Our lab studies how snakes get along by bending, and we need a machine to test the theory on: a snake robot with wheeled segments. The wheels only roll, and all the push comes from the body's side-to-side waves. We want one robot this year. It should hold at least two full waves at once, glide at 0.4 m/s on indoor floors with friction anywhere from 0.5 to 0.9, and turn on a centre-line radius of 200 mm. Each part of the body should repeat what the part ahead just did, from one steering signal at the head. It must also notice a wall at its side and give way. Students will follow the signals with a scope, so no programmed chips.

Keep it under 2.5 m long, 165 mm wide, 180 mm high and 32 kg. It runs from our trolley through two 11 mm cables, one for power and one for signals. The motor supply is 30 V, 420 W continuous and 30 A for a few seconds. There is a separate 30 V supply for control, and the trolley's signal generator can be built to suit you. A blown fuse may cost us one joint, not the whole chain. People will pick it up by either end, tug the cables with 200 N, shove the top of a segment forward with 200 N, and rest half its weight on a hand or sill under the belly.

We're a university workshop with a small mill, a lathe and a bending brake. One student has three months to build it, and nothing may need its own mould or die.

---

**1. How many joints, and how far apart**

A joint that swings ±35° gives a centre-line radius of pitch / (2 sin 17.5°). A 200 mm radius therefore allows 120 mm between joints at most. Twelve long links of 170 mm would be quicker to build, but they turn on 283 mm. A 75 mm pitch turns tighter, but a motor, its heat sink and its boards already reach about 80 mm ahead of the joint. I take 102 mm, which gives 170 mm.

A wave of nine links at 26° to the line of travel is smooth enough, and two waves need 18 links, so I build twenty like segments. All joint axes are vertical. Gravity then loads no motor while the body is upright, and no brake is needed.

**2. What a joint must deliver**

- Speed: each joint swings 2 × 26° × sin 20° = 18° to a side. With a wave every 1.6 s it peaks at 18 × 2π / 1.6 = 71°/s.
- Torque: a segment weighs about 1.4 kg and grips with 13.7 N × 0.9 = 12.3 N sideways. Dragging two segments sideways takes 12.3 × (0.096 + 0.198) = 3.6 N m.
- Current: 420 W at 30 V is 14 A, or 0.7 A a joint.

A bought 24 V, 10 W gear motor gives 1.4 N m at 40 rpm for 0.7 A. An open 3:1 gear pair at 90% makes that 3.8 N m at 80°/s. The current limit of 1.4 A allows 7.5 N m for about 3 s.

The motor stands upright beside the joint. Lying down it would need bevel or worm gears and most of the pitch. Set straight on the joint axis, it would lack torque and its gearhead would carry the body.

**3. Lifting a chain by one end**

This sizes the frame. A 28 kg body held at one end, with the other on the floor, bends at mid-length by 275 N × 2.04 m / 8 = 70 N m.

- Each segment is a box: a wing plate below and a deck above, both 5 mm 6061, 19 mm apart. The joint shaft runs in both. With bush centres 23 mm apart, each bush takes 70 / 0.023 = 3 kN.
- A thin 12 mm ball bearing that fits a 5 mm plate is rated near 1 kN static. I use flanged steel-bronze-PTFE bushes, 12 × 6 mm, at 3,000 / 72 = 42 MPa. Each bears 8 kN.
- The plates carry the 3 kN in their own plane to two 4 mm dowels in the link: 1,500 / 12.6 = 120 MPa shear, where even soft steel holds 240.
- The link's tongue is 34 × 8 mm. Taking off the full width of two countersinks, 70,000 / (20.4 × 64 / 6) = 320 MPa. 6061 would yield, so the link is 7075-T6, which yields near 500 MPa.

The gear wheel is cut on the joint shaft and screwed to the tongue by four M3, spaced unevenly so that it fits one way only. Lifting pulls the two far ones with at most 70,000 / (2 × 27) = 1.3 kN each, which an M3 bears: in class 8.8, with a countersunk head, 5 × 640 × 0.8 = 2.6 kN. The pinion has its own bush in the wing plate, so the gearhead shaft isn't overhung.

The 19 mm between wing plate and deck would let a finger into the mesh from the side. So a 3 mm acetal cover hangs on each edge of the deck by two M3 screws. It stays 5 mm ahead of the swinging link at its stop, and comes off for greasing. From behind, the stop posts leave less than 10 mm beside the link.

**4. Wheels, wings and walls**

Wheels at mid-link would roll truest. But I want 45° leading edges that let a wall slide past, and these take 54 mm ahead of the wheel fork. From mid-link they would run past the joint ahead. So the wheels stand 6 mm ahead of the joint and slip by up to about 8° in a wave. I grease their bores and hub faces. Whether the lab can test its theory with that slip is still to be asked; if not, the wheels must move towards mid-link, with shorter leading edges.

At the 37° stop, a wing's rear corner stays 14 mm from the next leading edge. Rubber sleeves on two posts beside the joint meet the next cross bar there. The command ends at 35°. The head has a swivel castor, since it swings.

Small switches sit behind the leading edges. Their spring feelers stand 5 mm outside the axle heads. A wall that presses harder meets the swept edge or, alongside, the axle head, which stands 0.5 mm outside the wing.

**5. Passing the command down the body**

Twenty separate commands would mean twenty cores through the joint next to the supply cables. Instead each segment stores a voltage. One reed relay copies the command from ahead into a capacitor, and a second passes it on. With two alternating clocks it moves exactly one link per cycle. A single relay would let it run through the whole chain at once. Nine links in 1.6 s need 5.6 cycles a second.

A potentiometer on the joint shaft closes the servo loop behind the gears, so backlash is inside it. A touch bends its own joint away and both neighbours back by half. It is added outside the chain, so it doesn't travel to the tail.

The linear bridge's four transistors are screwed to the 3 mm aluminium tower that carries the boards. A thermistor lowers the current from 61 °C.

**6. Wires over moving joints**

Power runs in two unbroken 2.5 mm² wires along the left, with a 2 A fuse at each segment. Plugs at every joint would put twenty contacts in series at up to 28 A. Each wire has 140 mm free over a joint (125 mm over the last) and arches upward. Acetal saddles and lids grip it. Three signal loops arch over the right side and end in combs and keyed plugs; the last three run on into the signal cable. Control has its own supply, so an open motor fuse stops one joint only.

**7. Making one robot**

Nearly everything is made in batches of twenty or forty, without moulds.

- Plates: laser-cut outlines. Bush seats and the motor pilot are bored in one set-up per plate, because they set the 25.6 mm gear centres.
- Links: milled from bar, with 5.5 mm root fillets.
- Towers, wheel forks, belly guards, feelers and sensor brackets: laser-cut and bent.
- Axles and posts: turned. Stop sleeves: cut from rubber tube.
- Circuit boards: etched and soldered. Cable clamp: milled aluminium.
- Gears: turned, hobbed, hardened and ground; all but the turning goes outside, as does the laser cutting.
- Saddles: milled acetal. Lids, combs and side covers: laser-cut acetal.
- Bought: motors, bushes, potentiometers, wheels, castor, switches, relays, transistors and fuse holders.

**8. Assembly and service**

1. Press dowels into the link and screw the gear shaft to its tongue.
2. Add the wing plate, bushes, wheels and switches.
3. Lower this chassis so that its shaft enters the bush ahead.
4. Close that joint with its deck, then fit the tower with its boards.
5. Lower the motor with its pinion into mesh, and screw it on from below through holes in the wing plate.
6. Fit the potentiometer, tighten its thin bracket last, and add the guard and the side covers.
7. Lay the power wires, then fit tail plate, clamp and loops.

A motor comes off by four screws, and a servo board by two. Gears and wheel bores get grease every 50 hours; two screws free a side cover.

**9. Check against the brief**

- Two waves: met, 20 / 9 = 2.2.
- Radius 200 mm: met, 170 mm.
- Length, width, height: met. 2.20 m of 2.5 m over the cable boots, 149 mm of 165 mm over the feelers, 162 mm of 180 mm over the motors.
- 32 kg: about 28 kg estimated, wires extra; to be weighed.
- 0.4 m/s: to be tested. Without slip the wave gives 0.54 m/s; I estimate 0.45 with it.
- Friction 0.5 to 0.9: to be tested. I estimate 3.3 N m rms at 0.9, against 3.8 rated.
- Two 11 mm cables: met as drawn, power in the left of the clamp and signals in the right.
- Motor supply: not shown if every joint works at its rating: 20 × 0.7 A = 14 A is the whole 420 W. The tolerance of the current limits must be worked out, and their setting lowered to fit. All joints stalled take 28 A for 3 s.
- Lifting by an end: met by calculation (section 3) while the body stays upright. Rolled on its side, it folds onto the rubber stops; that is to be tested.
- 200 N on a tower: met by calculation. 200 × 91 / (2 × 38) = 240 N on each rear screw; the 13 mm of foot beside it then bends at 240 × 8.5 / 20 = 100 MPa, against a yield of 160.
- Half weight under the belly: met by calculation. Below the sensor, the guard's 2 mm aluminium sees 137 × 46 / 4 / 20 = 79 MPa. A guard that ended there would leave 72 mm open up to the next one, where a hand or a narrow sill would reach a sensor's thin bracket first. So each guard runs on forward as a 28 mm strap between the motor screws, which stay in reach. Its front end is bent up against the wing plate, 15 mm short of the next guard. Half-way along, the strap sees 137 × 56 / 4 / 18.7 = 103 MPa, and 5052-H32 yields near 160. Switches and their leads lie at least 21 mm above its underside; the sensor's lead starts lower, inside the guard. The whole guard weighs 28 g; in steel it would be 83 g.
- 200 N on the cables: to be tested; it depends on the sheath's grip.
- One fuse, one joint: met.
- Following the head, giving way to walls: to be tested.
- No programmed chips, no mould or die of our own: met.
- Three months: to be tested.

Weak spots: the treads scrub, because the wheels stand near the joints. A joint blocked for long loses torque as its tower warms. The guard clears the floor by only 8 mm. The gaps between the segments are open, and a joint can close them with 7.5 N m / 0.04 m = 190 N, so hands stay off while the motors are live. This hazard isn't settled: the gaps need flexible covers, unless the lab finds that rule enough.

design.py (build123d, millimetres) builds the pieces and their assembly, and ends with product, the parts list, where each made piece names the folder of its shop programs. Its other words: bodies: what moves as one, the first standing still; joins: how the copies of a body hold; joints: a tree, each at 0 in the pose drawn; flexible: thin and springy; couples: gears, screws, belts and cables; rolls: how it runs on the floor; cables: drawn only; order: each copy with the way it comes from, and how far; show: about six seconds of the product at work; along: threaded on before the wire is fixed; yearly: how many are made in a year; spec: the ratings, loads, sizes and flows of such a product; drives: what moves each axis. Part 1 of 2:

FILE: design.py
"""A segment has its origin on the floor under its own joint, x forward and y to its left.
Its motor swings the segment behind it, whose link reaches forward into that joint."""
import cmath
import math

from build123d import *


# Body
COUNT, PITCH, HEIGHT = 20, 102, 162
HEADING = -98  # of the head
BENDS = [-5, 12, 18, 20, 9, 2, 0, -7, -13, -19, -13, -10, -8, 12, 14, 13, 18, 16, 2, 0]  # J1 to J20
SWING, STOP_ANGLE = 35, 37  # commanded range and rubber stops, to each side
LEAD_IN = 0.3
CLEARANCE = {3: 3.4, 4: 4.5}  # ISO 273 holes by thread
SINK_D = 6.8  # for ISO 10642 M3

# Frame: wing plate and deck, held apart by the link and two posts
PLATE, WING_Z, GAP = 5, 38, 19
WING_TOP = WING_Z + PLATE
DECK_Z = WING_TOP + GAP
DECK_TOP = DECK_Z + PLATE
BODY_W, FRONT_X = 80, 60  # width of deck, cross bar and tower; the tower's face
WING_Y, WING_NOSE, WING_LOBE, CORNER_R = 69, 72, 18, 2
DECK_TAIL, DECK_PLAY = 21.5, 0.2
POST_D, POST_X, POST_Y = 8, 4, 33
SLEEVE_D, SLEEVE_L = 13, 18
POSTS = [(POST_X, POST_Y), (POST_X, -POST_Y)]

# Link: a cross bar with a tongue in front and a ledge for the deck behind
BAR_X = 79  # its front face
LEDGE_X, LEDGE_W = 42, 66
PAD_X, PAD_W, PAD_H = 64, 48, 2  # stands on the wing plate
TONGUE_W, TONGUE_T, ROOT_R = 34, 8, 5.5  # in 7075, bears the 70 N m of a body lifted by one end
WAY_D, WAY_X, WAY_Y = 10, 66.5, -29.5  # the sensors' leads and plugs come up through the cross bar
LINK_Z = WING_TOP + PAD_H
TONGUE_TOP = LINK_Z + TONGUE_T
NOSE_X, NOSE_W, CASTOR_X = 116, 44, 96
NOSE_THREAD, NOSE_DRILL, NOSE_CORE = 9.6, 12, 5  # M6 for the nose castor
DOWEL_D, DOWEL_L = 4, 26
DOWELS = [(48, 19), (48, -19)]
WING_SCREWS = [(58, 14), (58, -14)]
DECK_SCREWS = [(48, 29), (48, -29)]
LINK_THREAD, LINK_DRILL, TAP_DRILL = 11, 14, 3.3  # depths of the M4 threads and of their core holes

# Wheels
WHEEL_D, WHEEL_W, TRACK, AXLE_X = 32, 12, 118, 6
HUB_D, HUB_W, HUB_BORE = 9, 13.4, 4.1
FORK_L, FORK_GAP, EAR_R, EAR_STRAIGHT, FORK_HOLES = 24, 14, 5, 10, 14
SHEET, BEND_R = 2, 2
FORK_W = FORK_GAP + 2 * SHEET
FORK_DROP = WING_Z - WHEEL_D / 2
AXLE_D, AXLE_PLAY, AXLE_HEAD_D, AXLE_HEAD_H = 4, 0.05, 7, 1.5
CLIP_D, CLIP_T, GROOVE_W, AXLE_END = 3.2, 0.6, 0.65, 1.4  # DIN 6799
GROOVE_AT = FORK_W + 0.5  # from under the head
AXLE_L = GROOVE_AT + GROOVE_W + AXLE_END
FORK_SCREWS = [(AXLE_X + along * FORK_HOLES / 2, side * TRACK / 2) for side in (1, -1) for along in (1, -1)]
CASTOR_D, CASTOR_TRAIL = 25, 10  # the nose wheel swivels, so that the head can swing
STEM_D, STEM_L, RACE_D, COLLAR_AF, COLLAR_H, RACE_H, KING_PIN_D, CASTOR_SHEET = 6, 8, 20, 11, 3, 3, 6, 1.5

# Joint: a shaft in two flanged composite bushes, which bear 8 kN each; a body lifted by one end asks 3 kN
BUSH_BORE, BUSH_L, BUSH_WALL, BUSH_FLANGE = 12, 6, 1, 4  # housing H7, shaft f7
HOUSING_D = BUSH_BORE + 2 * BUSH_WALL
SLIP, END_PLAY = 0.03, 0.15
JOURNAL_D = BUSH_BORE - SLIP
SHAFT_Z, SHAFT_END_D, SEAT_D, COLLAR_D, SOCKET_DEPTH, SOCKET_DRILL = 31, 11.8, 16, 18, 10, 5.8
LOCK_Z = 34.5  # set screw on the potentiometer's flat
SHAFT_STEPS = [  # diameter, and the height at which it ends
    (SHAFT_END_D, WING_Z - 0.5),
    (JOURNAL_D, WING_TOP + BUSH_WALL),
    (SEAT_D - SLIP, TONGUE_TOP),
    (COLLAR_D, DECK_Z - BUSH_WALL - END_PLAY),
    (JOURNAL_D, DECK_TOP - 0.3),
]

# Final gears, 3:1. The wheel is cut on the joint shaft and screwed to the tongue; the pinion runs in a bush of the wing plate
MODULE, PINION_TEETH, GEAR_TEETH, SHIFT, PRESSURE_ANGLE, BACKLASH = 0.8, 16, 48, 0.3, 20, 0.06
RATIO = GEAR_TEETH / PINION_TEETH
MOTOR_X = MODULE * (PINION_TEETH + GEAR_TEETH) / 2
GEAR_W, GEAR_PCD, PINION_W, PINION_HUB_D, PINION_HUB_L = 7, 25, 9, 11, 7
PINION_BUSH, JOURNAL_L, RELIEF_D, TOOTH_LEAD = 10, 7, 6.5, 0.8  # the teeth's ends are bevelled, to slide into mesh
PINION_SEAT = PINION_BUSH + 2 * BUSH_WALL
GEAR_ANGLES = (45, 140, 220, 315)  # uneven, so that the shaft goes on one way only
GEAR_SCREWS = [(GEAR_PCD / 2 * math.cos(math.radians(a)), GEAR_PCD / 2 * math.sin(math.radians(a))) for a in GEAR_ANGLES]

# Gear motor: 24 V, 10 W, 3000 rpm, 75:1
CAN_D, CAP_D, CAP_H, BOSS_D, BOSS_H = 46, 44, 5, 14, 2
GEARHEAD_D, GEARHEAD_L, PILOT_D, PILOT_H, MOTOR_PCD, MOTOR_THREAD = 50, 32, 18, 3, 42, 7
OUTPUT_D, OUTPUT_L, OUTPUT_FLAT, FLAT_L = 6, 22, 2.5, 16
MOTOR_L = HEIGHT - BOSS_H - DECK_TOP
PINION_Z = DECK_TOP - OUTPUT_L
OUTLET_Z, OUTLET_ANGLE = 148, 40  # of the motor's lead
MOTOR_HOLES = [(MOTOR_PCD / 2 * math.cos(math.radians(a)), MOTOR_PCD / 2 * math.sin(math.radians(a))) for a in (60, 120, 240, 300)]
MOTOR_SCREWS = [(MOTOR_X + x, y) for x, y in MOTOR_HOLES]
ACCESS_D = 7.5  # the motor's screws and their driver pass the wing plate

# A cover on each side keeps fingers out of the mesh. It hangs on the deck's edge, ahead of the swinging link, and comes off for greasing
COVER_X, COVER_L, COVER_H, COVER_RIM, COVER_HOLES, COVER_DRILL = 28, 34, 24.5, 4, 24, 7

# Potentiometer, 16 mm with an M7 x 0.75 bush. It hangs on the joint shaft; a thin Z spring keeps it from turning and yields every other way
POT_D, POT_DEPTH, POT_BUSH, POT_BUSH_L, POT_NUT = 16.5, 8.5, 7, 7, 10
POT_SHAFT, POT_LEN, POT_FLAT, POT_FLAT_L = 6, 20, 1.5, 10
POT_TAB, POT_TAB_HOLE, POT_HOLE, POT_LUG, POT_REACH = 7.8, 3, 7.3, 5, 17.5
POT_Z, POT_TURN = 20, -45
LOCK_TURN = POT_TURN - 90  # the flat faces the lugs when the joint is straight
BRACKET_T, BRACKET_R, BRACKET_W, BRACKET_EYE, BRACKET_RISER, BRACKET_END = 0.3, 1.2, 16, 22, 33, 45
BRACKET_HOLE, BRACKET_SCREWS = 4, [(40.5, 4), (40.5, -4)]  # wide holes: it is tightened where the shaft has put it
# A stirrup under the posts' screws passes below the potentiometer and its lugs, and takes a hand or a sill to the wing plate
GUARD_Z, GUARD_W, GUARD_FOOT, GUARD_END, GUARD_REAR = 8, 48, 14, 39, -19
STRAP_W, STRAP_END = 28, 68  # its floor runs on between the motor's screws, and its front end stands against the wing plate

# Tower: a channel that carries the boards and cools the transistors
TOWER_TOP, CHEEK_TOP_X, CHEEK_FOOT_X, CHEEK_KNEE = 158, 32, 10, 95
TOWER_T, TOWER_R = 3, 3
TOWER_SLOT = 7  # under its face, for the motor's lead
FOOT_X, FOOT_Y, FOOT_EAR_Y, FOOT_EAR_X, FOOT_SLANT = 53, 26, 23, 43, 6
TOWER_SCREWS = [(15, 30), (15, -30)]  # rear of the feet; the deck screws hold their front
WINDOW_L, WINDOW_W = 52, 5  # for the transistors' socket

# Boards
BOARD_T, SPACER_D, SPACER_L, BOARD_HOLE = 1.6, 6, 3, 3.2
RELAY_BOARD_L, RELAY_BOARD_W, RELAY_BOARD_Z, RELAY_BOARD_HOLES, RELAY_BOARD_CLIP = 60, 32, 132, 52, (6, 9)
SERVO_BOARD_L, SERVO_BOARD_W, SERVO_BOARD_Z, SERVO_BOARD_HOLES = 68, 36, 93, 59
RELAY_D, RELAY_L, RELAY_ROWS = 8, 32, (8.5, -1.5)
RELAY_PINS, PIN_D, PIN_HOLE = (-12.7, -7.62, 7.62, 12.7), 0.6, 0.9
TRANSISTORS, LEG_PITCH, LEG_ROW, LEG_REACH, LEG_HOLE = (-20.32, -7.62, 7.62, 20.32), 2.54, 15, 16, 1.1
TO220_W, TO220_L, TO220_T, TO220_TAB, TO220_EAR = 10.2, 15.9, 4.6, 2.6, 3.3  # insulated TO-220F
NTC_Y, NTC_REACH, NTC_RING, NTC_TAG, NTC_BARREL = LEG_PITCH / 2, 14, 7, 0.8, (4, 6, 3.5)  # a thermistor above them reads the tower's heat
NTC_LEGS, NTC_Z = [NTC_Y + pin * LEG_PITCH / 2 for pin in (-1, 1)], SERVO_BOARD_Z + LEG_ROW + NTC_REACH
LEGS = [x + pin * LEG_PITCH for x in TRANSISTORS for pin in (-1, 0, 1)] + NTC_LEGS
STRIP_PINS, STRIP_H, STRIP_DEPTH = 19, 5, 4  # they plug into a socket strip, so that the board comes off with its two screws
LEG_END = TOWER_T + SPACER_L - STRIP_H + STRIP_DEPTH - 0.3  # from the back of the tower
TRANSISTOR_Z = SERVO_BOARD_Z + LEG_ROW - LEG_REACH
SINK_SCREWS = [*[(y, TRANSISTOR_Z) for y in TRANSISTORS], (NTC_Y, NTC_Z)]
BOARD_SCREWS = [(side * span / 2, z) for span, z in ((RELAY_BOARD_HOLES, RELAY_BOARD_Z), (SERVO_BOARD_HOLES, SERVO_BOARD_Z)) for side in (1, -1)]
BOARD_FACE = FRONT_X + SPACER_L + BOARD_T
# Keyed upright sockets: the middle of each one's pins on its board
SOCKETS = {"in": (-22, 6.75), "out": (-22, -6.75), "power": (29.5, -9.5), "shift": (0, 9.5), "relays": (0, -11.5),
           "right": (-14.5, -9.5), "pot": (-6, -9.5), "left": (2.5, -9.5), "motor": (12, -9.5)}
PLUG_H = 8

# Touch switches, 20 x 10, under the wings and behind their leading edges, which take any blow
SWITCH_L, SWITCH_H, SWITCH_T, SWITCH_BELOW, SWITCH_PITCH, SWITCH_HOLE = 19.8, 10.2, 6.4, 2.9, 9.5, 2.35
PLUNGER_X, PLUNGER_D, PLUNGER_TOP, TAG_PITCH, TAG_L = 2.5, 2, 8.9, 8, 6.4
SWITCH_X, SWITCH_Y, SWEEP = 29, 42.4, 45
# A spring feeler lies on each plunger and ends beside the axle. A wall presses it 5 mm and then meets the wing. The plunger has its 0.5 mm after 2.5
# and 1 mm after 4; the outer legs take the rest, with 3 N on the plunger (8 N from a skew wall) and 380 MPa at most. The knee keeps the blade 1 mm off the case.
FEELER_T, FEELER_R, FEELER_W, FEELER_ROOT, FEELER_KNEE = 0.4, 1.6, 8, (-26, -20), 5.5
FEELER_LEGS = [(22, 20), (-30, 13)]  # from the knee on: the heading and the length of each leg
FEELER_EDGE = 0.19  # its cut edges are brushed to all but a full round
FEELER_TOP, NOTCH_L, NOTCH_DEPTH, NOTCH_R = 3, 8, 3, 1.5  # its upper edge over the switch's middle, and the round relief beside the flap's bend
FLAP_W, FLAP_END, FLAP_BACK, FLAP_SLIDE = 8, 8.5, -14, 1.4  # its flap slides on slots between switch and wing, to set where it trips
SWITCH_Z = WING_Z - FEELER_T - SWITCH_T / 2
SWITCH_SCREWS = [(SWITCH_X + along * SWITCH_PITCH / 2 * math.cos(math.radians(SWEEP)), side * (SWITCH_Y - along * SWITCH_PITCH / 2 * math.sin(math.radians(SWEEP)))) for side in (1, -1) for along in (1, -1)]
# One P-clip under the right wing grips the leads of both switches and of the potentiometer: three of 2 mm make 4.3 in its bore of 4
CLIP_X, CLIP_Y, BAND_D, BAND_W, BAND_T, BAND_REACH, BAND_END = 25.6, -24, 4, 10, 1.2, 10, 15
CLIP_SCREWS = [(CLIP_X, CLIP_Y + BAND_REACH)]
LEAD_D, LEAD_Z = 2, WING_Z - BAND_T - BAND_D / 2

# Power bus: two unbroken wires in glass sleeving. An insulating saddle on each left cheek holds them 10 mm off the metal, and a lid grips them
# on both sides of the segment's taps. Each splice, 4.5 thick and 14 long, has a shut pocket of its own; the fuse sits on the lid, over the plus one.
SADDLE_X, SADDLE_Z, SADDLE_L, SADDLE_H = 28, 90, 30, 34
SADDLE_T, LID_T = 12, 3
BED_W, BED_DEPTH, BED_R, BED_ROWS = 4, 3.6, 21, (3.5, -6)  # plus and minus; the beds curve, so that the wires arch upward and not toward a wall
POCKET_L, POCKET_W, POCKET_DEPTH, POCKET_RISE = 16, 6.5, 7, 0.8
POCKETS = [(0, row + POCKET_RISE) for row in BED_ROWS]
TAP_HOLE, TAP_GROOVE, TAP_X = 3, 2, -5  # plus leaves through the lid, minus downward
HOLDER_HOLES, HOLDER_W, HOLDER_EAR, HOLDER_L, HOLDER_H = 26, 8, 2, 16, 10
SADDLE_SCREWS = [(0, side * HOLDER_HOLES / 2) for side in (1, -1)]

# Tail
TAIL_END, TAIL_END_W = 5, 62
TETHER_D, TETHER_Y = 11, 6.5
# The clamp's two like halves close metal on metal. Each cable is then squeezed by 1 mm on two ramped lands, and leaves through a rubber boot.
CLAMP_L, CLAMP_W, CLAMP_H, CLAMP_HOLES, CLAMP_Y = TAIL_END_W, 32, 12, 52, 11
GRIP_D, HOLLOW_D, HOLLOWS = TETHER_D - 1, TETHER_D + 1, (-5, 5.5, 16)  # the sheath swells into the hollows
BOOT_D, BOOT_TIP, BOOT_L, RIM_D, RIM_W, RIM_X = 16, 13, 55, 19, 4, -9
RIM_SLOT, RIM_DEPTH = 2 * CLAMP_Y + RIM_D + RIM_W, RIM_D / 2 + 0.2
CLAMP_X, TETHER_Z = TAIL_END + CLAMP_W / 2, DECK_TOP + CLAMP_H
CLAMP_FRONT, BOOT_X = CLAMP_X + CLAMP_W / 2, CLAMP_X + RIM_X + RIM_W / 2
TETHER_PLUG = (46, 36, 20)
CLAMP_SCREWS = [(CLAMP_X + HOLLOWS[1], side * CLAMP_HOLES / 2) for side in (1, -1)]

# Wiring
LOOP_D, LOOPS = 3.6, [(160, 58), (147, 60), (134, 62)]  # signal loops: height, and distance from the middle
BUS_D, TAP_D = 4.2, 1.6  # 2.5 mm2 with its sleeving, and its taps
# The bus bends on R17 in gliding and on R15, 3.6 diameters, at the stops; its hump passes the next tower by 5 mm in gliding and 2.5 at the stops.
BUS_L, BUS_SPLAY = 140, 8  # its free length over a joint, and how far the minus hump leans out past the plus one
BUS_Y, TAIL_HUMP = BODY_W / 2 + SADDLE_T - BED_DEPTH / 2, (-22, 17, 122)  # over J20 it is 125 long, and stays 8 mm off the cheek
LOOP_X = BOARD_FACE + PLUG_H + 2.4  # they lie over their plugs, whose cores fan out in the 18 mm up to the comb
COMB_T, COMB_REAR, COMB_FRONT, COMB_ROW, COMB_SLOT, COMB_THROAT, COMB_HOLE = 5, 42, 81, 10.5, 3, 2.4, 3.6  # grips the loops
COMB_SCREWS = [(47, SERVO_BOARD_Z + 9), (47, SERVO_BOARD_Z - 9)]
LEAD_X, LEAD_LOW = 80, DECK_TOP + 3  # where leads turn into their sockets, and their height over the cross bar
TETHER_WAY = [((-118, 22, 61), 155, -0.45), ((-180, 82, 20), 100, -0.35), ((-132, 142, 6), 18, 0)]  # place, heading, slope

# Gliding wave: links in a wave, angle to the line of travel, and speed; a wave takes 1.6 s, and each joint swings 18 degrees to a side
WAVE_LINKS, WAVE_ANGLE, GLIDE_SPEED = 9, 26, 400
NECK_LINKS, FRAME_COUNT = 7, 24

PAN_HEADS = {2: (4, 1.6), 2.5: (5, 2.1), 3: (5.6, 2.4), 4: (8, 3.1)}  # ISO 7045
UP = (Align.CENTER, Align.CENTER, Align.MIN)
DOWN = (Align.CENTER, Align.CENTER, Align.MAX)


def both_sides(half):
    """The corners of an outline that is symmetric about x, from those of its left half."""
    return [*half, *[(x, -y) for x, y in reversed(half) if y]]


def round_edges(part, diameter):
    """The full circles of this diameter."""
    return part.edges().filter_by(GeomType.CIRCLE).filter_by(lambda e: abs(e.length - math.pi * diameter) < 1e-3)


def wing_outline():
    tip_front, tip_rear = AXLE_X + FORK_L / 2, AXLE_X - FORK_L / 2
    root = WING_Y - (WING_NOSE - tip_front) * math.tan(math.radians(SWEEP))
    with BuildSketch() as outline:
        Polygon(*both_sides([(WING_NOSE, root), (tip_front, WING_Y), (tip_rear, WING_Y)]), align=None)
        Circle(WING_LOBE)
        fillet(outline.vertices().filter_by(lambda v: v.X > tip_rear - 0.1), CORNER_R)
    return outline.sketch


def make_wing_plate():
    with BuildPart() as plate:
        extrude(wing_outline(), amount=PLATE)
        for spots, d, lead_in in (([(0, 0)], HOUSING_D, BUSH_WALL), ([(MOTOR_X, 0)], PINION_SEAT, BUSH_WALL), (DOWELS, DOWEL_D, LEAD_IN)):
            with Locations(*spots):
                Hole(d / 2)
            chamfer(round_edges(plate, d).group_by(Axis.Z)[-1], lead_in)
        for spots, d in ((WING_SCREWS + POSTS, CLEARANCE[4]), (MOTOR_SCREWS, ACCESS_D), (CLIP_SCREWS, 4), (FORK_SCREWS + BRACKET_SCREWS, 3), (SWITCH_SCREWS, 2)):
            with Locations(*spots):
                Hole(d / 2)
    return plate.part


def deck_outline():
    """Its rear edges lie parallel to the next cross bar when that meets a stop."""
    sin, cos = math.sin(math.radians(STOP_ANGLE)), math.cos(math.radians(STOP_ANGLE))
    corner = (BODY_W / 2 * sin - DECK_TAIL) / cos
    with BuildSketch() as outline:
        Polygon(*both_sides([(FRONT_X - DECK_PLAY, BODY_W / 2), (corner, BODY_W / 2), (-DECK_TAIL / cos, 0)]), align=None)
        fillet(outline.vertices().sort_by(Axis.X)[0], DECK_TAIL)
        fillet(outline.vertices().filter_by(lambda v: v.X > 0), CORNER_R)
    return outline.sketch


def make_deck():
    with BuildPart() as deck:
        extrude(deck_outline(), amount=PLATE)
        Hole(HOUSING_D / 2)  # seat of the upper bush
        chamfer(round_edges(deck, HOUSING_D).sort_by(Axis.Z)[0], BUSH_WALL)
        with Locations(*DOWELS):
            Hole(DOWEL_D / 2)
        chamfer(round_edges(deck, DOWEL_D).group_by(Axis.Z)[0], LEAD_IN)
        for spots, d in (([(MOTOR_X, 0)], PILOT_D), (DECK_SCREWS + POSTS, CLEARANCE[4]), (TOWER_SCREWS, 3)):
            with Locations(*spots):
                Hole(d / 2)
        with Locations(*[Location((COVER_X + along * COVER_HOLES / 2, side * BODY_W / 2, PLATE / 2), (-90 * side, 0, 0)) for side in (1, -1) for along in (1, -1)]):
            Cylinder(3 / 2, COVER_DRILL, align=DOWN, mode=Mode.SUBTRACT)  # for the side covers
        with Locations(*[Location((x, y, 0), (180, 0, 0)) for x, y in MOTOR_SCREWS]):
            CounterSinkHole(CLEARANCE[3] / 2, SINK_D / 2, counter_sink_angle=90)
    return deck.part


def link_outline(nose=False):
    end, width = (NOSE_X, NOSE_W) if nose else (PITCH, TONGUE_W)
    half = [(end, width / 2), (BAR_X, width / 2), (BAR_X, BODY_W / 2), (FRONT_X, BODY_W / 2), (FRONT_X, LEDGE_W / 2), (LEDGE_X, LEDGE_W / 2)]
    with BuildSketch() as outline:
        Polygon(*both_sides(half), align=None)
        if not nose:
            with Locations((PITCH, 0)):
                Circle(TONGUE_W / 2)
        for x, y, radius in ((BAR_X, width / 2, ROOT_R), (FRONT_X, LEDGE_W / 2, ROOT_R), (BAR_X, BODY_W / 2, 1), (FRONT_X, BODY_W / 2, 1), (LEDGE_X, LEDGE_W / 2, CORNER_R), (NOSE_X, NOSE_W / 2, CORNER_R)):
            if corners := outline.vertices().filter_by(lambda v: abs(v.X - x) + abs(abs(v.Y) - y) < 0.01):
                fillet(corners, radius)
    return outline.sketch


def link_body(nose):
    """What link and nose link share. Heights are those in the segment."""
    bottom = WING_Z if nose else LINK_Z
    with BuildPart() as link:
        with BuildSketch(Plane.XY.offset(bottom)):
            add(link_outline(nose))
        extrude(amount=DECK_TOP - bottom)
        with Locations((BAR_X, 0, TONGUE_TOP)):
            Box(PITCH, BODY_W, HEIGHT, align=(Align.MIN, Align.CENTER, Align.MIN), mode=Mode.SUBTRACT)  # over the tongue
        with Locations((FRONT_X, 0, DECK_Z)):
            Box(PITCH, BODY_W, HEIGHT, align=(Align.MAX, Align.CENTER, Align.MIN), mode=Mode.SUBTRACT)  # for the deck
        with Locations((BAR_X, 0, LINK_Z)):
            Box(PITCH, BODY_W, HEIGHT, align=(Align.MAX, Align.CENTER, Align.MAX), mode=Mode.SUBTRACT)  # for the wing plate
        with Locations((LEDGE_X, 0, WING_TOP)):
            Box(PAD_X - LEDGE_X, PAD_W, PAD_H, align=(Align.MIN, Align.CENTER, Align.MIN))
        with Locations(*DOWELS):
            Hole(DOWEL_D / 2)
        chamfer(round_edges(link, DOWEL_D), LEAD_IN)
        with Locations((WAY_X, WAY_Y)):
            Hole(WAY_D / 2)
        chamfer(round_edges(link, WAY_D), LEAD_IN)
        with Locations(*[(x, y, DECK_Z) for x, y in DECK_SCREWS], *[Location((x, y, WING_TOP), (180, 0, 0)) for x, y in WING_SCREWS]):
            CounterBoreHole(TAP_DRILL / 2, 4 / 2, LINK_THREAD, LINK_DRILL)
    return link.part


def make_link():
    with BuildPart() as link:
        add(link_body(nose=False))
        with Locations((PITCH, 0)):
            Hole(SEAT_D / 2)
        chamfer(round_edges(link, SEAT_D).sort_by(Axis.Z)[-1], LEAD_IN)
        with Locations(*[Location((PITCH + x, y, LINK_Z), (180, 0, 0)) for x, y in GEAR_SCREWS]):
            CounterSinkHole(CLEARANCE[3] / 2, SINK_D / 2, counter_sink_angle=90)
    return link.part


def make_nose_link():
    with BuildPart() as link:
        add(link_body(nose=True))
        with Locations((BAR_X, 0, LINK_Z)), GridLocations(0, PAD_W + ROOT_R, 1, 2):
            Box(2 * ROOT_R, ROOT_R, LINK_Z - WING_Z, align=DOWN, mode=Mode.SUBTRACT)  # under the cross bar the root fillets end in a land, in line with the pad
        with Locations(Location((CASTOR_X, 0, WING_Z), (180, 0, 0))):
            CounterBoreHole(NOSE_CORE / 2, STEM_D / 2, NOSE_THREAD, NOSE_DRILL)
    return link.part


def make_post():
    with BuildPart() as post:
        Cylinder(POST_D / 2, GAP, align=UP)
        chamfer(round_edges(post, POST_D), LEAD_IN)
        Hole(4 / 2)  # M4 right through
    return post.part


def make_stop_sleeve():
    with BuildPart() as sleeve:
        Cylinder(SLEEVE_D / 2, SLEEVE_L, align=UP)
        Hole(POST_D / 2)
    return sleeve.part


def cheek_corners():
    """The cheek's free edge as (x, z), from its top down to the foot's bend."""
    return [(CHEEK_TOP_X, TOWER_TOP), (CHEEK_FOOT_X, CHEEK_KNEE), (CHEEK_FOOT_X, DECK_TOP + TOWER_T + TOWER_R)]


def foot_corners():
    """The left foot's free edge as (x, y), from the rear to the front."""
    return [(CHEEK_FOOT_X, FOOT_Y), (FOOT_EAR_X - FOOT_SLANT, FOOT_Y), (FOOT_EAR_X, FOOT_EAR_Y), (FOOT_X, FOOT_EAR_Y)]


def make_tower():
    """Heights are those in the segment."""
    bend_top, face_bottom = DECK_TOP + TOWER_T + TOWER_R, DECK_TOP + TOWER_SLOT
    with BuildPart() as tower:
        with BuildSketch(Plane.XY.offset(bend_top)):
            RectangleRounded(2 * FRONT_X, BODY_W, TOWER_R + TOWER_T)
            RectangleRounded(2 * (FRONT_X - TOWER_T), BODY_W - 2 * TOWER_T, TOWER_R, mode=Mode.SUBTRACT)
        extrude(amount=TOWER_TOP - bend_top)
        with BuildSketch(Plane.XZ):
            Polygon(*cheek_corners(), (FOOT_X, bend_top), (FOOT_X, face_bottom), (FRONT_X, face_bottom), (FRONT_X, TOWER_TOP), align=None)
        extrude(amount=BODY_W, both=True, mode=Mode.INTERSECT)
        with BuildPart() as feet:
            with BuildSketch(Plane.YZ.offset(CHEEK_FOOT_X)):
                with Locations((0, DECK_TOP + BODY_W / 2)):
                    RectangleRounded(BODY_W, BODY_W, TOWER_R + TOWER_T)
                    RectangleRounded(BODY_W - 2 * TOWER_T, BODY_W - 2 * TOWER_T, TOWER_R, mode=Mode.SUBTRACT)
                with Locations((0, bend_top)):
                    Rectangle(2 * BODY_W, 2 * BODY_W, align=(Align.CENTER, Align.MIN), mode=Mode.SUBTRACT)
            extrude(amount=FOOT_X - CHEEK_FOOT_X)
            with BuildSketch():
                Polygon(*both_sides(foot_corners()[::-1]), align=None)
            extrude(amount=bend_top, mode=Mode.SUBTRACT)
            with Locations(*DECK_SCREWS):
                Hole(CLEARANCE[4] / 2, bend_top)
            with Locations(*TOWER_SCREWS):
                Hole(CLEARANCE[3] / 2, bend_top)
        with BuildSketch(Plane.YZ.offset(FRONT_X)):
            with Locations((0, SERVO_BOARD_Z + LEG_ROW)):
                SlotOverall(WINDOW_L, WINDOW_W)
            with Locations(*BOARD_SCREWS, *SINK_SCREWS):
                Circle(3 / 2)
        extrude(amount=-TOWER_T, mode=Mode.SUBTRACT)
        with Locations(*[Location((SADDLE_X - x, BODY_W / 2, SADDLE_Z + z), (-90, 0, 0)) for x, z in SADDLE_SCREWS]):
            Cylinder(3 / 2, TOWER_T, align=DOWN, mode=Mode.SUBTRACT)
        with Locations(*[Location((x, -BODY_W / 2, z), (90, 0, 0)) for x, z in COMB_SCREWS]):
            Cylinder(3 / 2, TOWER_T, align=DOWN, mode=Mode.SUBTRACT)
    return tower.part


def ear_outline():
    """A fork's ear as (x, z) under the top of its web: it tapers to a round end about the axle."""
    reach = math.hypot(FORK_L / 2, FORK_DROP - EAR_STRAIGHT)
    turn = math.atan2(FORK_DROP - EAR_STRAIGHT, FORK_L / 2) - math.acos(EAR_R / reach)
    return [(FORK_L / 2, -EAR_STRAIGHT), (EAR_R * math.cos(turn), -FORK_DROP + EAR_R * math.sin(turn))]


def make_wheel_fork():
    shoulder, touch = ear_outline()
    with BuildPart() as fork:
        with BuildSketch(Plane.YZ):
            with Locations((0, -WING_Z)):
                RectangleRounded(FORK_W, 2 * WING_Z, BEND_R + SHEET)
                RectangleRounded(FORK_GAP, 2 * (WING_Z - SHEET), BEND_R, mode=Mode.SUBTRACT)
        extrude(amount=FORK_L / 2, both=True)
        with BuildSketch(Plane.XZ):
            with BuildLine():
                Polyline(touch, shoulder, (FORK_L / 2, 0), (-FORK_L / 2, 0), (-shoulder[0], shoulder[1]), (-touch[0], touch[1]))
                ThreePointArc((-touch[0], touch[1]), (0, -FORK_DROP - EAR_R), touch)
            make_face()
            with Locations((0, -FORK_DROP)):
                Circle(AXLE_D / 2, mode=Mode.SUBTRACT)
        extrude(amount=FORK_W, both=True, mode=Mode.INTERSECT)
        with GridLocations(FORK_HOLES, 0, 2, 1):
            Hole(CLEARANCE[3] / 2)
    return fork.part


def make_axle():
    with BuildPart() as axle:
        Cylinder(AXLE_HEAD_D / 2, AXLE_HEAD_H, align=DOWN)
        Cylinder((AXLE_D - AXLE_PLAY) / 2, AXLE_L, align=UP)
        ends = axle.edges().filter_by(GeomType.CIRCLE).sort_by(Axis.Z)
        chamfer([ends[0], ends[-1]], LEAD_IN)
        with BuildSketch(Plane.XY.offset(GROOVE_AT)):
            Circle(AXLE_D)
            Circle(CLIP_D / 2, mode=Mode.SUBTRACT)
        extrude(amount=GROOVE_W, mode=Mode.SUBTRACT)
    return axle.part


def tip_radius(teeth, shift):
    return MODULE * (teeth / 2 + 1 + shift)


def gear_outline(teeth, shift):
    """Involute teeth, the first one on +x."""
    alpha = math.radians(PRESSURE_ANGLE)
    pitch, tip = MODULE * teeth / 2, tip_radius(teeth, shift)
    base, root = pitch * math.cos(alpha), tip - 2.25 * MODULE
    half = (MODULE * (math.pi / 2 + 2 * shift * math.tan(alpha)) - BACKLASH) / (2 * pitch) + math.tan(alpha) - alpha
    rolls = [math.sqrt((tip / base) ** 2 - 1) * i / 5 for i in range(6)]
    flank = [(base * math.hypot(1, roll), half - roll + math.atan(roll)) for roll in rolls]
    step = 2 * math.pi / teeth

    def polar(r, angle):
        return r * math.cos(angle), r * math.sin(angle)

    with BuildSketch() as outline:
        with BuildLine():
            for middle in (k * step for k in range(teeth)):
                for side in (-1, 1):
                    Line(polar(root, middle + side * half), polar(base, middle + side * half))
                    Spline(*[polar(r, middle + side * angle) for r, angle in flank])
                ThreePointArc(*[polar(tip, middle + side * flank[-1][1]) for side in (-1, 0, 1)])
                ThreePointArc(polar(root, middle + half), polar(root, middle + step / 2), polar(root, middle + step - half))
        make_face()
    return outline.sketch


def toothed(teeth, shift, width):
    """A wheel on z = 0 whose teeth are bevelled at their upper end."""
    tip = tip_radius(teeth, shift)
    with BuildPart() as wheel:
        extrude(gear_outline(teeth, shift), amount=width)
        with BuildSketch(Plane.XZ):
            Polygon((tip - TOOTH_LEAD, width), (tip + TOOTH_LEAD, width - 2 * TOOTH_LEAD), (tip + TOOTH_LEAD, width), align=None)
        revolve(axis=Axis.Z, mode=Mode.SUBTRACT)
    return wheel.part


def make_joint_shaft():
    """Shaft and gear wheel in one. Heights are those in the segment."""
    wheel = toothed(GEAR_TEETH, -SHIFT, GEAR_W)
    with BuildPart() as shaft:
        start = SHAFT_Z
        for d, end in SHAFT_STEPS:
            with Locations((0, 0, start)):
                Cylinder(d / 2, end - start, align=UP)
            start = end
        for d, end in ((SHAFT_END_D, 0), (SEAT_D - SLIP, 0), (JOURNAL_D, -1)):
            chamfer(round_edges(shaft, d).sort_by(Axis.Z)[end], LEAD_IN)
        with Locations((0, 0, TONGUE_TOP)):
            add(wheel)
        with Locations(*GEAR_SCREWS):
            Hole(3 / 2)
        with Locations(Location((0, 0, SHAFT_Z), (180, 0, 0))):
            CounterBoreHole(SOCKET_DRILL / 2, POT_SHAFT / 2, SOCKET_DEPTH, SOCKET_DEPTH + 1)  # for the potentiometer's shaft
        with Locations((0, 0, SHAFT_Z + SOCKET_DEPTH + 1)):
            Cone(SOCKET_DRILL / 2, 0, 0.3 * SOCKET_DRILL, align=UP, mode=Mode.SUBTRACT)
        chamfer(round_edges(shaft, POT_SHAFT).sort_by(Axis.Z)[0], LEAD_IN)
        with Locations(Rot(0, 0, LOCK_TURN) * Location((0, 0, LOCK_Z), (0, 90, 0))):
            Cylinder(3 / 2, SHAFT_END_D, align=UP, mode=Mode.SUBTRACT)
    return shaft.part


def shaft_section():
    """The D of the gear motor's shaft."""
    with BuildSketch() as section:
        Circle(OUTPUT_D / 2)
        with Locations((OUTPUT_FLAT, 0)):
            Rectangle(OUTPUT_D, OUTPUT_D, align=(Align.MIN, Align.CENTER), mode=Mode.SUBTRACT)
    return section.sketch


def make_pinion():
    teeth = toothed(PINION_TEETH, SHIFT, PINION_W)
    with BuildPart() as pinion:
        Cylinder((PINION_BUSH - SLIP) / 2, JOURNAL_L, align=DOWN)
        chamfer(pinion.edges().filter_by(GeomType.CIRCLE).sort_by(Axis.Z)[0], LEAD_IN)
        Cylinder(RELIEF_D / 2, JOURNAL_L, align=DOWN, mode=Mode.SUBTRACT)  # keeps the broached length short
        Cylinder(PINION_HUB_D / 2, PINION_HUB_L, align=UP)
        with Locations(Location((0, 0, PINION_HUB_L + PINION_W), (180, 0, 0))):
            add(teeth)
        with BuildSketch():
            add(shaft_section())  # the flat carries the torque; the set screw only keeps the pinion on
        extrude(amount=PINION_HUB_L + PINION_W, mode=Mode.SUBTRACT)
        with Locations((0, 0, PINION_HUB_L + PINION_W)):
            Cone(OUTPUT_FLAT, OUTPUT_D / 2 + LEAD_IN, OUTPUT_D / 2 + LEAD_IN - OUTPUT_FLAT, align=DOWN, mode=Mode.SUBTRACT)
        with Locations(Location((0, 0, PINION_HUB_L / 2), (0, 90, 0))):
            Cylinder(3 / 2, PINION_HUB_D, align=UP, mode=Mode.SUBTRACT)
    return pinion.part


def bracket_outline(end, screws):
    with BuildSketch() as outline:
        Rectangle(end, BRACKET_W, align=(Align.MIN, Align.CENTER))
        Circle(BRACKET_EYE / 2)
        Circle(POT_HOLE / 2, mode=Mode.SUBTRACT)
        with PolarLocations(POT_TAB, 1, POT_TURN):
            Circle(POT_TAB_HOLE / 2, mode=Mode.SUBTRACT)
        with Locations(*screws):
            Circle(BRACKET_HOLE / 2, mode=Mode.SUBTRACT)
    return outline.sketch


def make_pot_bracket():
    """Heights are those in the segment."""
    riser, shelf, flange = BRACKET_RISER + BRACKET_T / 2, POT_Z + BRACKET_T / 2, WING_Z - BRACKET_T / 2
    with BuildPart() as bracket:
        with BuildSketch(Plane.XZ):
            with BuildLine():
                FilletPolyline((-BRACKET_EYE, shelf), (riser, shelf), (riser, flange), (BRACKET_END, flange), radius=BRACKET_R + BRACKET_T / 2)
            trace(line_width=BRACKET_T)
        extrude(amount=BRACKET_EYE, both=True)
        extrude(bracket_outline(BRACKET_END, BRACKET_SCREWS), amount=WING_Z, mode=Mode.INTERSECT)
    return bracket.part


def guard_corners():
    """The rear edge of a leg as (x, z), from the lower bend up to the upper one."""
    return [(GUARD_REAR, GUARD_Z + SHEET + BEND_R), (POST_X - GUARD_FOOT / 2, WING_Z - SHEET - BEND_R)]


def make_pot_guard():
    """Heights are those in the segment."""
    leg, floor, foot = (GUARD_W - SHEET) / 2, GUARD_Z + SHEET / 2, WING_Z - SHEET / 2
    (rear, _), (heel, _) = guard_corners()
    front = heel + GUARD_FOOT
    with BuildPart() as guard:
        with BuildSketch(Plane.YZ):
            with BuildLine():
                FilletPolyline((-GUARD_END, foot), (-leg, foot), (-leg, floor), (leg, floor), (leg, foot), (GUARD_END, foot), radius=BEND_R + SHEET / 2)
            trace(line_width=SHEET)
        extrude(amount=GUARD_W, both=True)
        with BuildSketch(Plane.XZ):
            Polygon((rear, 0), *guard_corners(), (heel, WING_TOP), (front, WING_TOP), (front, 0), align=None)
        extrude(amount=BODY_W, both=True, mode=Mode.INTERSECT)
        with BuildSketch(Plane.XZ):
            with BuildLine():
                FilletPolyline((POST_X, floor), (STRAP_END - SHEET / 2, floor), (STRAP_END - SHEET / 2, WING_Z), radius=BEND_R + SHEET / 2)
            trace(line_width=SHEET)
        extrude(amount=STRAP_W / 2, both=True)
        with Locations(*[(x, y, WING_Z) for x, y in POSTS]):
            Hole(CLEARANCE[4] / 2, SHEET)
    return guard.part


def feeler_line():
    """The middle of the blade as (x, y) on its switch, from root to tip."""
    corners = [Vector(x, PLUNGER_TOP + FEELER_T / 2) for x in (FEELER_ROOT[0], FEELER_KNEE)]
    for heading, length in FEELER_LEGS:
        corners.append(corners[-1] + Vector(length, 0).rotate(Axis.Z, heading))
    return corners


def flap_corners():
    """The flap's free edge as (x, y) on its switch, from one end of its bend round to the other."""
    (start, end), bend = FEELER_ROOT, PLUNGER_TOP - FEELER_R
    return [(start, bend), (start, FLAP_W / 2), (FLAP_BACK, -FLAP_W / 2), (FLAP_END, -FLAP_W / 2), (FLAP_END, FLAP_W / 2), (end, FLAP_W / 2), (end, bend)]


def make_feeler():
    """The right one: a blade that lies on the plunger, and a flap that goes between the switch and the wing."""
    (start, end), outside, top = FEELER_ROOT, PLUNGER_TOP + FEELER_T, SWITCH_T / 2 + FEELER_T
    bottom = FEELER_TOP - FEELER_W
    with BuildPart() as feeler:
        with BuildSketch(Plane.YZ.offset(start)):
            RectangleRounded(2 * outside, 2 * top, FEELER_R + FEELER_T)
            RectangleRounded(2 * PLUNGER_TOP, SWITCH_T, FEELER_R, mode=Mode.SUBTRACT)
        extrude(amount=FLAP_END - start)
        with BuildSketch():
            Polygon(*flap_corners(), (end, outside), (start, outside), align=None)
            with GridLocations(SWITCH_PITCH, 0, 2, 1):
                SlotCenterToCenter(FLAP_SLIDE, SWITCH_HOLE, rotation=90, mode=Mode.SUBTRACT)
        extrude(amount=top, mode=Mode.INTERSECT)
        with BuildPart() as blade:
            with BuildSketch(Plane.XY.offset(bottom)):
                with BuildLine():
                    FilletPolyline(*feeler_line(), radius=FEELER_R + FEELER_T / 2)
                trace(line_width=FEELER_T)
            extrude(amount=FEELER_W)
            fillet(blade.faces().sort_by(Axis.X)[-1].edges().sort_by(SortBy.LENGTH)[:2], CORNER_R)
            with BuildSketch(Plane.XZ), Locations((end, FEELER_TOP)):
                RectangleRounded(NOTCH_L, 2 * NOTCH_DEPTH, NOTCH_R, align=(Align.MIN, Align.CENTER))
                Rectangle(2 * (end - start), 2 * (FEELER_TOP - SWITCH_T / 2 + FEELER_R))  # where the bend begins
            extrude(amount=2 * outside, both=True, mode=Mode.SUBTRACT)
        across = feeler.edges().filter_by(lambda e: abs(e.length - FEELER_T) < 1e-3)
        cut_faces = feeler.faces().filter_by(lambda f: any(e in across for e in f.edges()))
        fillet(cut_faces.edges() - across, FEELER_EDGE)
    return feeler.part


def make_left_feeler():
    with BuildPart() as feeler:
        add(make_feeler())
        mirror(about=Plane.XY, mode=Mode.REPLACE)
    return feeler.part


def make_bus_saddle():
    """Lies on the cheek at z = 0, with x rearward and y up; beds and pockets face away from it."""
    face = Plane.XY.offset(SADDLE_T)
    with BuildPart() as saddle:
        Box(SADDLE_L, SADDLE_H, SADDLE_T, align=UP)
        for row in BED_ROWS:
            with BuildSketch(face), Locations((0, row + BED_R)):
                Circle(BED_R + BED_W / 2)
                Circle(BED_R - BED_W / 2, mode=Mode.SUBTRACT)
            extrude(amount=-BED_DEPTH, mode=Mode.SUBTRACT)
        with BuildSketch(face), Locations(*POCKETS):
            RectangleRounded(POCKET_L, POCKET_W, BED_W / 2)
        extrude(amount=-POCKET_DEPTH, mode=Mode.SUBTRACT)
        with Locations((TAP_X, BED_ROWS[1], SADDLE_T)):
            Box(TAP_GROOVE, SADDLE_H, TAP_GROOVE, align=(Align.CENTER, Align.MAX, Align.MAX), mode=Mode.SUBTRACT)
        with Locations(*SADDLE_SCREWS):
            Hole(CLEARANCE[3] / 2)
    return saddle.part


def lid_outline():
    with BuildSketch() as outline:
        RectangleRounded(SADDLE_L, SADDLE_H, 1)
        with Locations(*SADDLE_SCREWS):
            Circle(CLEARANCE[3] / 2, mode=Mode.SUBTRACT)
        with Locations(POCKETS[0]):
            Circle(TAP_HOLE / 2, mode=Mode.SUBTRACT)
    return outline.sketch


def make_saddle_lid():
    with BuildPart() as lid:
        extrude(lid_outline(), amount=LID_T)
    return lid.part


def cover_outline():
    with BuildSketch() as outline:
        with Locations((0, COVER_RIM)):
            RectangleRounded(COVER_L, COVER_H, CORNER_R, align=(Align.CENTER, Align.MAX))
        with GridLocations(COVER_HOLES, 0, 2, 1):
            Circle(CLEARANCE[3] / 2, mode=Mode.SUBTRACT)
    return outline.sketch


def make_side_cover():
    """Lies on the deck's edge at z = 0, with y up."""
    with BuildPart() as cover:
        extrude(cover_outline(), amount=LID_T)
    return cover.part


def servo_board_outline():
    with BuildSketch() as outline:
        Rectangle(SERVO_BOARD_L, SERVO_BOARD_W)
    return outline.sketch


def make_servo_board():
    with BuildPart() as board:
        extrude(servo_board_outline(), amount=BOARD_T)
        with GridLocations(SERVO_BOARD_HOLES, 0, 2, 1):
            Hole(BOARD_HOLE / 2)
        with Locations(*[(x, LEG_ROW) for x in LEGS]):
            Hole(LEG_HOLE / 2)
    return board.part


def relay_board_outline():
    x, y = RELAY_BOARD_L / 2, RELAY_BOARD_W / 2
    along, across = RELAY_BOARD_CLIP
    with BuildSketch() as outline:
        Polygon(*both_sides([(x, y - across), (x - along, y), (along - x, y), (-x, y - across)]), align=None)
    return outline.sketch


def make_relay_board():
    with BuildPart() as board:
        extrude(relay_board_outline(), amount=BOARD_T)
        with GridLocations(RELAY_BOARD_HOLES, 0, 2, 1):
            Hole(BOARD_HOLE / 2)
        with Locations(*[(x, y) for x in RELAY_PINS for y in RELAY_ROWS]):
            Hole(PIN_HOLE / 2)
    return board.part


def comb_outline():
    """As (x, z) in the segment. Each slot takes three loops, pressed in through a throat from above or below."""
    with BuildSketch() as outline:
        with Locations((COMB_REAR, SERVO_BOARD_Z)):
            RectangleRounded(COMB_FRONT - COMB_REAR, SERVO_BOARD_W, CORNER_R, align=(Align.MIN, Align.CENTER))
        for row in (COMB_ROW, -COMB_ROW):
            with Locations((LOOP_X, SERVO_BOARD_Z + row)):
                SlotCenterToCenter(2.4 * LOOP_D, COMB_SLOT, rotation=90, mode=Mode.SUBTRACT)
            with Locations((LOOP_X, SERVO_BOARD_Z + 1.5 * row)):
                Rectangle(COMB_THROAT, abs(row), mode=Mode.SUBTRACT)
        with Locations(*COMB_SCREWS):
            Circle(COMB_HOLE / 2, mode=Mode.SUBTRACT)
    return outline.sketch


def make_cable_comb():
    with BuildPart() as comb:
        extrude(comb_outline(), amount=COMB_T)
    return comb.part


def tail_outline():
    with BuildSketch() as outline:
        Polygon(*both_sides([(FRONT_X - DECK_PLAY, BODY_W / 2), (LEDGE_X, BODY_W / 2), (TAIL_END, TAIL_END_W / 2)]), align=None)
        fillet(outline.vertices(), CORNER_R)
    return outline.sketch


def make_tail_plate():
    with BuildPart() as plate:
        extrude(tail_outline(), amount=PLATE)
        for spots, d in ((DOWELS, DOWEL_D), (DECK_SCREWS, CLEARANCE[4]), (CLAMP_SCREWS, 4)):
            with Locations(*spots):
                Hole(d / 2)
    return plate.part


def make_tether_clamp():
    """The lower half, under z = 0; the cables run along x and leave at the rear."""
    neck_end = RIM_X - RIM_W / 2
    with BuildPart() as clamp:
        Box(CLAMP_W, CLAMP_L, CLAMP_H, align=DOWN)
        for y in (CLAMP_Y, -CLAMP_Y):
            with Locations(Location((neck_end, y, 0), (0, 90, 0))):
                Cylinder(GRIP_D / 2, CLAMP_W, align=UP, mode=Mode.SUBTRACT)
                Cylinder(BOOT_D / 2, CLAMP_W, align=DOWN, mode=Mode.SUBTRACT)
                Sphere(BOOT_D / 2, mode=Mode.SUBTRACT)
            with Locations(*[Location((x, y, 0), (0, 90, 0)) for x in HOLLOWS]):
                Sphere(HOLLOW_D / 2, mode=Mode.SUBTRACT)
        with BuildSketch(), Locations((RIM_X, 0)):
            SlotOverall(RIM_SLOT, RIM_W, rotation=90)  # for the boots' rims
        extrude(amount=-RIM_DEPTH, mode=Mode.SUBTRACT)
        with Locations(*[(x - CLAMP_X, y) for x, y in CLAMP_SCREWS]):
            Hole(CLEARANCE[4] / 2)
    return clamp.part


# Bought pieces


def make_gear_motor():
    with BuildPart() as motor:
        Cylinder(GEARHEAD_D / 2, GEARHEAD_L, align=UP)
        chamfer(round_edges(motor, GEARHEAD_D), 0.5)
        Cylinder(CAN_D / 2, MOTOR_L - CAP_H, align=UP)
        Cylinder((PILOT_D - SLIP) / 2, PILOT_H, align=DOWN)
        chamfer(round_edges(motor, PILOT_D - SLIP).sort_by(Axis.Z)[0], 0.5)
        with Locations(Rot(0, 0, OUTLET_ANGLE) * Location((CAN_D / 2, 0, OUTLET_Z - DECK_TOP))):
            Box(11, 6, 6)  # outlet of the lead
        with Locations(*MOTOR_HOLES):
            Cylinder(3 / 2, MOTOR_THREAD, align=UP, mode=Mode.SUBTRACT)
        Cylinder(OUTPUT_D / 2 + 0.03, GEARHEAD_L / 2, mode=Mode.SUBTRACT)
    return motor.part


def make_motor_cap():
    with BuildPart() as cap:
        Cylinder(CAP_D / 2, CAP_H, align=DOWN)
        fillet(round_edges(cap, CAP_D).sort_by(Axis.Z)[-1], 1.5)
        Cylinder(BOSS_D / 2, BOSS_H, align=UP)  # over the rear bearing
        fillet(round_edges(cap, BOSS_D).sort_by(Axis.Z)[-1], 1)
        with GridLocations(0, CAP_D - 12, 1, 2):
            Cylinder(2.5, 1, align=UP)  # tie screws
    return cap.part


def make_motor_shaft():
    with BuildPart() as shaft:
        with Locations((0, 0, -OUTPUT_L)):
            Cylinder((OUTPUT_D - SLIP) / 2, OUTPUT_L + GEARHEAD_L / 4, align=UP)
        chamfer(round_edges(shaft, OUTPUT_D - SLIP).sort_by(Axis.Z)[0], LEAD_IN)
        with Locations((OUTPUT_FLAT - SLIP / 2, 0, -OUTPUT_L)):
            Box(OUTPUT_D, OUTPUT_D, FLAT_L, align=(Align.MIN, Align.CENTER, Align.MIN), mode=Mode.SUBTRACT)
    return shaft.part


def make_bush(bore):
    """The flange stands on z = 0."""
    with BuildPart() as bush:
        Cylinder(bore / 2 + BUSH_WALL, BUSH_L - BUSH_WALL, align=DOWN)
        chamfer(bush.edges().filter_by(GeomType.CIRCLE).sort_by(Axis.Z)[0], LEAD_IN)
        Cylinder(bore / 2 + BUSH_FLANGE, BUSH_WALL, align=UP)
        Hole(bore / 2)
        chamfer(round_edges(bush, bore).sort_by(Axis.Z)[-1], BUSH_WALL / 2)
    return bush.part


def make_pot_body():
    with BuildPart() as body:
        Cylinder(POT_D / 2, POT_DEPTH, align=DOWN)
        fillet(body.edges().sort_by(Axis.Z)[0], 0.8)
        with Locations((0, 2.5 - POT_REACH / 2, -2.6)):
            Box(3 * POT_LUG - 1, POT_REACH - 5, 1.4)  # the track's board
        with Locations((0, -POT_REACH / 2, -3.55)), GridLocations(POT_LUG, 0, 3, 1):
            Box(2.2, POT_REACH, 0.5)  # solder lugs
        Cylinder(POT_BUSH / 2, POT_BUSH_L, align=UP)
        with Locations((POT_TAB, 0, 0.5)):
            Box(0.9, 2.4, 2)  # tab against turning
        with Locations((0, 0, -1.5)):
            Cylinder(POT_SHAFT / 2 + 0.03, POT_LEN, align=UP, mode=Mode.SUBTRACT)
    return body.part


def make_pot_shaft():
    with BuildPart() as shaft:
        with Locations((0, 0, POT_LEN)):
            Cylinder((POT_SHAFT - SLIP) / 2, POT_LEN + 1.4, align=DOWN)
        chamfer(shaft.edges().sort_by(Axis.Z)[-1], 0.5)
        with Locations((POT_FLAT, 0, POT_LEN)):
            Box(POT_SHAFT, POT_SHAFT, POT_FLAT_L, align=(Align.MIN, Align.CENTER, Align.MAX), mode=Mode.SUBTRACT)
    return shaft.part


def make_pot_nut():
    with BuildPart() as nut:
        Cylinder(POT_NUT / 2 + 0.8, 0.5, align=UP)  # captive washer
        with BuildSketch():
            RegularPolygon(POT_NUT / 2, 6, major_radius=False)
        extrude(amount=2.5)
        Hole(POT_BUSH / 2)
    return nut.part

def make_wheel(d):
    with BuildPart() as wheel:
        Cylinder(d / 2, WHEEL_W)
        fillet(round_edges(wheel, d), 2)
        with Locations((0, 0, WHEEL_W / 2), (0, 0, -WHEEL_W / 2)):
            Cylinder(d / 2 - 5, 2, mode=Mode.SUBTRACT)  # the core lies back from the tread
        Cylinder(HUB_D / 2, HUB_W)
        Hole(HUB_BORE / 2)
    return wheel.part


def make_castor_stem():
    """Its collar bears on z = 0."""
    with BuildPart() as stem:
        Cylinder(STEM_D / 2, STEM_L, align=UP)
        with BuildSketch():
            RegularPolygon(COLLAR_AF / 2, 6, major_radius=False)
        extrude(amount=-COLLAR_H)
        depth = COLLAR_H
        for d, height in ((RACE_D, RACE_H), (KING_PIN_D, CASTOR_SHEET + END_PLAY), (COLLAR_AF, CASTOR_SHEET)):  # upper race, king pin, lower race
            with Locations((0, 0, -depth)):
                Cylinder(d / 2, height, align=DOWN)
            depth += height
    return stem.part


def make_castor_fork():
    """Heights are those in the segment."""
    top, axle = WING_Z - COLLAR_H - RACE_H, (-CASTOR_TRAIL, CASTOR_D / 2)
    with BuildPart() as fork:
        with BuildSketch(Plane.XZ):
            Polygon((RACE_D / 2, top), (-RACE_D / 2, top), (axle[0] - EAR_R, axle[1]), (axle[0] + 0.8 * EAR_R, axle[1] - 0.6 * EAR_R), (RACE_D / 2, top - EAR_R), align=None)
            with Locations(axle):
                Circle(EAR_R)
        extrude(amount=FORK_GAP / 2 + CASTOR_SHEET, both=True)
        with Locations((0, 0, top - CASTOR_SHEET)):
            Box(2 * RACE_D, FORK_GAP, top, align=DOWN, mode=Mode.SUBTRACT)
        Hole((KING_PIN_D + 2 * SLIP) / 2)
        with Locations(Location((axle[0], 0, axle[1]), (90, 0, 0))):
            Cylinder((AXLE_D - AXLE_PLAY) / 2, FORK_W)
            with Locations(*[(0, 0, side * (FORK_GAP / 2 + CASTOR_SHEET)) for side in (1, -1)]):
                Cylinder(AXLE_HEAD_D / 2, 2)  # the axle's riveted ends
    return fork.part


def make_touch_switch():
    with BuildPart() as switch:
        with Locations((0, SWITCH_H / 2 - SWITCH_BELOW)):
            Box(SWITCH_L, SWITCH_H, SWITCH_T)
        with GridLocations(SWITCH_PITCH, 0, 2, 1):
            Hole(SWITCH_HOLE / 2)
        with Locations((0, -SWITCH_BELOW)), GridLocations(TAG_PITCH, 0, 3, 1):
            Box(0.5, TAG_L, 3.2, align=(Align.CENTER, Align.MAX, Align.CENTER))  # solder tags
        with Locations(Location((PLUNGER_X, PLUNGER_TOP), (-90, 0, 0))):
            Cylinder(PLUNGER_D / 2, SWITCH_BELOW, align=DOWN)
    return switch.part


def make_reed_relay():
    with BuildPart() as relay:
        Box(RELAY_L, RELAY_D - 2, RELAY_D / 4, align=UP)
        with Locations((0, 0, RELAY_D / 2 + 0.5)):
            Cylinder(RELAY_D / 2, RELAY_L, rotation=(0, 90, 0))  # steel screen round coil and glass capsule
        with Locations(*[(x, 0) for x in RELAY_PINS]):
            Cylinder(PIN_D / 2, BOARD_T + 1, align=DOWN)
    return relay.part


def make_transistor():
    leg_z = TO220_TAB + 0.25
    with BuildPart() as transistor:
        with Locations((0, -TO220_EAR)):
            Box(TO220_W, TO220_L, TO220_TAB, align=(Align.CENTER, Align.MIN, Align.MIN))
        with Locations((0, TO220_EAR)):
            Box(TO220_W, TO220_L - 2 * TO220_EAR, TO220_T, align=(Align.CENTER, Align.MIN, Align.MIN))
        Hole(BOARD_HOLE / 2)
        with Locations((0, LEG_REACH, leg_z)), GridLocations(LEG_PITCH, 0, 3, 1):
            Box(0.7, LEG_REACH - TO220_L + 2 * TO220_EAR, 0.5, align=(Align.CENTER, Align.MAX, Align.CENTER))
            Box(0.7, 0.5, leg_z + LEG_END, align=DOWN)  # bent forward into the socket
    return transistor.part


def make_thermistor():
    leg_z = NTC_BARREL[2] / 2
    with BuildPart() as thermistor:
        Cylinder(NTC_RING / 2, NTC_TAG, align=UP)
        with Locations((0, -NTC_RING / 2 + 0.6)):
            Box(NTC_BARREL[0], NTC_RING / 2, NTC_TAG, align=(Align.CENTER, Align.MAX, Align.MIN))
        with Locations((0, -NTC_RING / 2 - 1)):
            Box(*NTC_BARREL, align=(Align.CENTER, Align.MAX, Align.MIN))
        Hole(BOARD_HOLE / 2)
        with Locations((0, -NTC_REACH, leg_z)), GridLocations(LEG_PITCH, 0, 2, 1):
            Box(0.5, NTC_BARREL[1], 0.5, align=(Align.CENTER, Align.MIN, Align.CENTER))
            Box(0.5, 0.5, leg_z + LEG_END, align=DOWN)  # bent forward into the socket
    return thermistor.part


def make_socket_strip():
    """Hangs under z = 0; the contacts that aren't used are pulled."""
    with BuildPart() as strip:
        Box(STRIP_PINS * LEG_PITCH, LEG_PITCH, STRIP_H, align=DOWN)
        with Locations(*[(x, 0, -STRIP_H) for x in LEGS]):
            Box(0.8, 0.6, STRIP_DEPTH, align=UP, mode=Mode.SUBTRACT)
        with Locations(*[(x, 0) for x in LEGS]):
            Box(0.6, 0.3, BOARD_T + 1, align=UP)
    return strip.part


def make_fuse_holder():
    with BuildPart() as holder:
        with BuildSketch():
            SlotCenterToCenter(HOLDER_HOLES, HOLDER_W, rotation=90)
        extrude(amount=HOLDER_EAR)
        Box(HOLDER_W, HOLDER_L, HOLDER_H - 3, align=UP)
        Box(HOLDER_W / 2, HOLDER_L - 5, HOLDER_H, align=UP)  # the fuse's head
        with GridLocations(0, HOLDER_HOLES, 1, 2):
            Hole(CLEARANCE[3] / 2)
    return holder.part


def make_lead_clip():
    """Lies on z = 0; the leads run along y, and the screw is at +x."""
    with BuildPart() as clip:
        with BuildSketch(Plane.XZ):
            Rectangle(BAND_END, 2 * BAND_T, align=(Align.MIN, Align.MIN))
            with Locations((0, BAND_D / 2 + BAND_T)):
                Circle(BAND_D / 2 + BAND_T)
                Circle(BAND_D / 2, mode=Mode.SUBTRACT)
        extrude(amount=BAND_W / 2, both=True)
        fillet(clip.edges().filter_by(Axis.Z).group_by(Axis.X)[-1], 0.4 * BAND_W)
        with Locations((BAND_REACH, 0)):
            Hole(CLEARANCE[4] / 2)
    return clip.part


def make_tether_boot():
    """Its rim lies under z = 0, and the sleeve tapers away below it."""
    bore, neck = TETHER_D / 2, RIM_W + 2 * (RIM_X - RIM_W / 2 + CLAMP_W / 2)
    with BuildPart() as boot:
        with BuildSketch(Plane.XZ):
            Polygon((bore, 0), (RIM_D / 2, 0), (RIM_D / 2, -RIM_W), (BOOT_D / 2, -RIM_W), (BOOT_D / 2, -neck), (BOOT_TIP / 2, -BOOT_L), (bore, -BOOT_L), align=None)
        revolve(axis=Axis.Z)
    return boot.part


def make_tether_plug():
    length, width, height = TETHER_PLUG
    with BuildPart() as plug:
        Box(length, width, height, align=(Align.MIN, Align.CENTER, Align.MIN))
        fillet(plug.edges().filter_by(Axis.X), 3)
        with BuildSketch(Plane.YZ.offset(length)):
            with Locations((0, height / 2)):
                RectangleRounded(width - 4, height - 4, 2)
                with GridLocations(6, 7, 5, 2):
                    Circle(1.25, mode=Mode.SUBTRACT)  # ten pins
        extrude(amount=-8, mode=Mode.SUBTRACT)
    return plug.part


def make_spacer():
    with BuildPart() as spacer:
        Cylinder(SPACER_D / 2, SPACER_L, align=UP)
        Hole(BOARD_HOLE / 2)
    return spacer.part


def make_dowel():
    with BuildPart() as dowel:
        Cylinder(DOWEL_D / 2, DOWEL_L, align=UP)
        chamfer(round_edges(dowel, DOWEL_D), 0.4)
    return dowel.part


def make_clip():
    with BuildPart() as clip:
        Cylinder(3.6, CLIP_T, align=UP)
        Hole(CLIP_D / 2)
        Box(4, 2.7, 2, align=(Align.MIN, Align.CENTER, Align.CENTER), mode=Mode.SUBTRACT)
    return clip.part
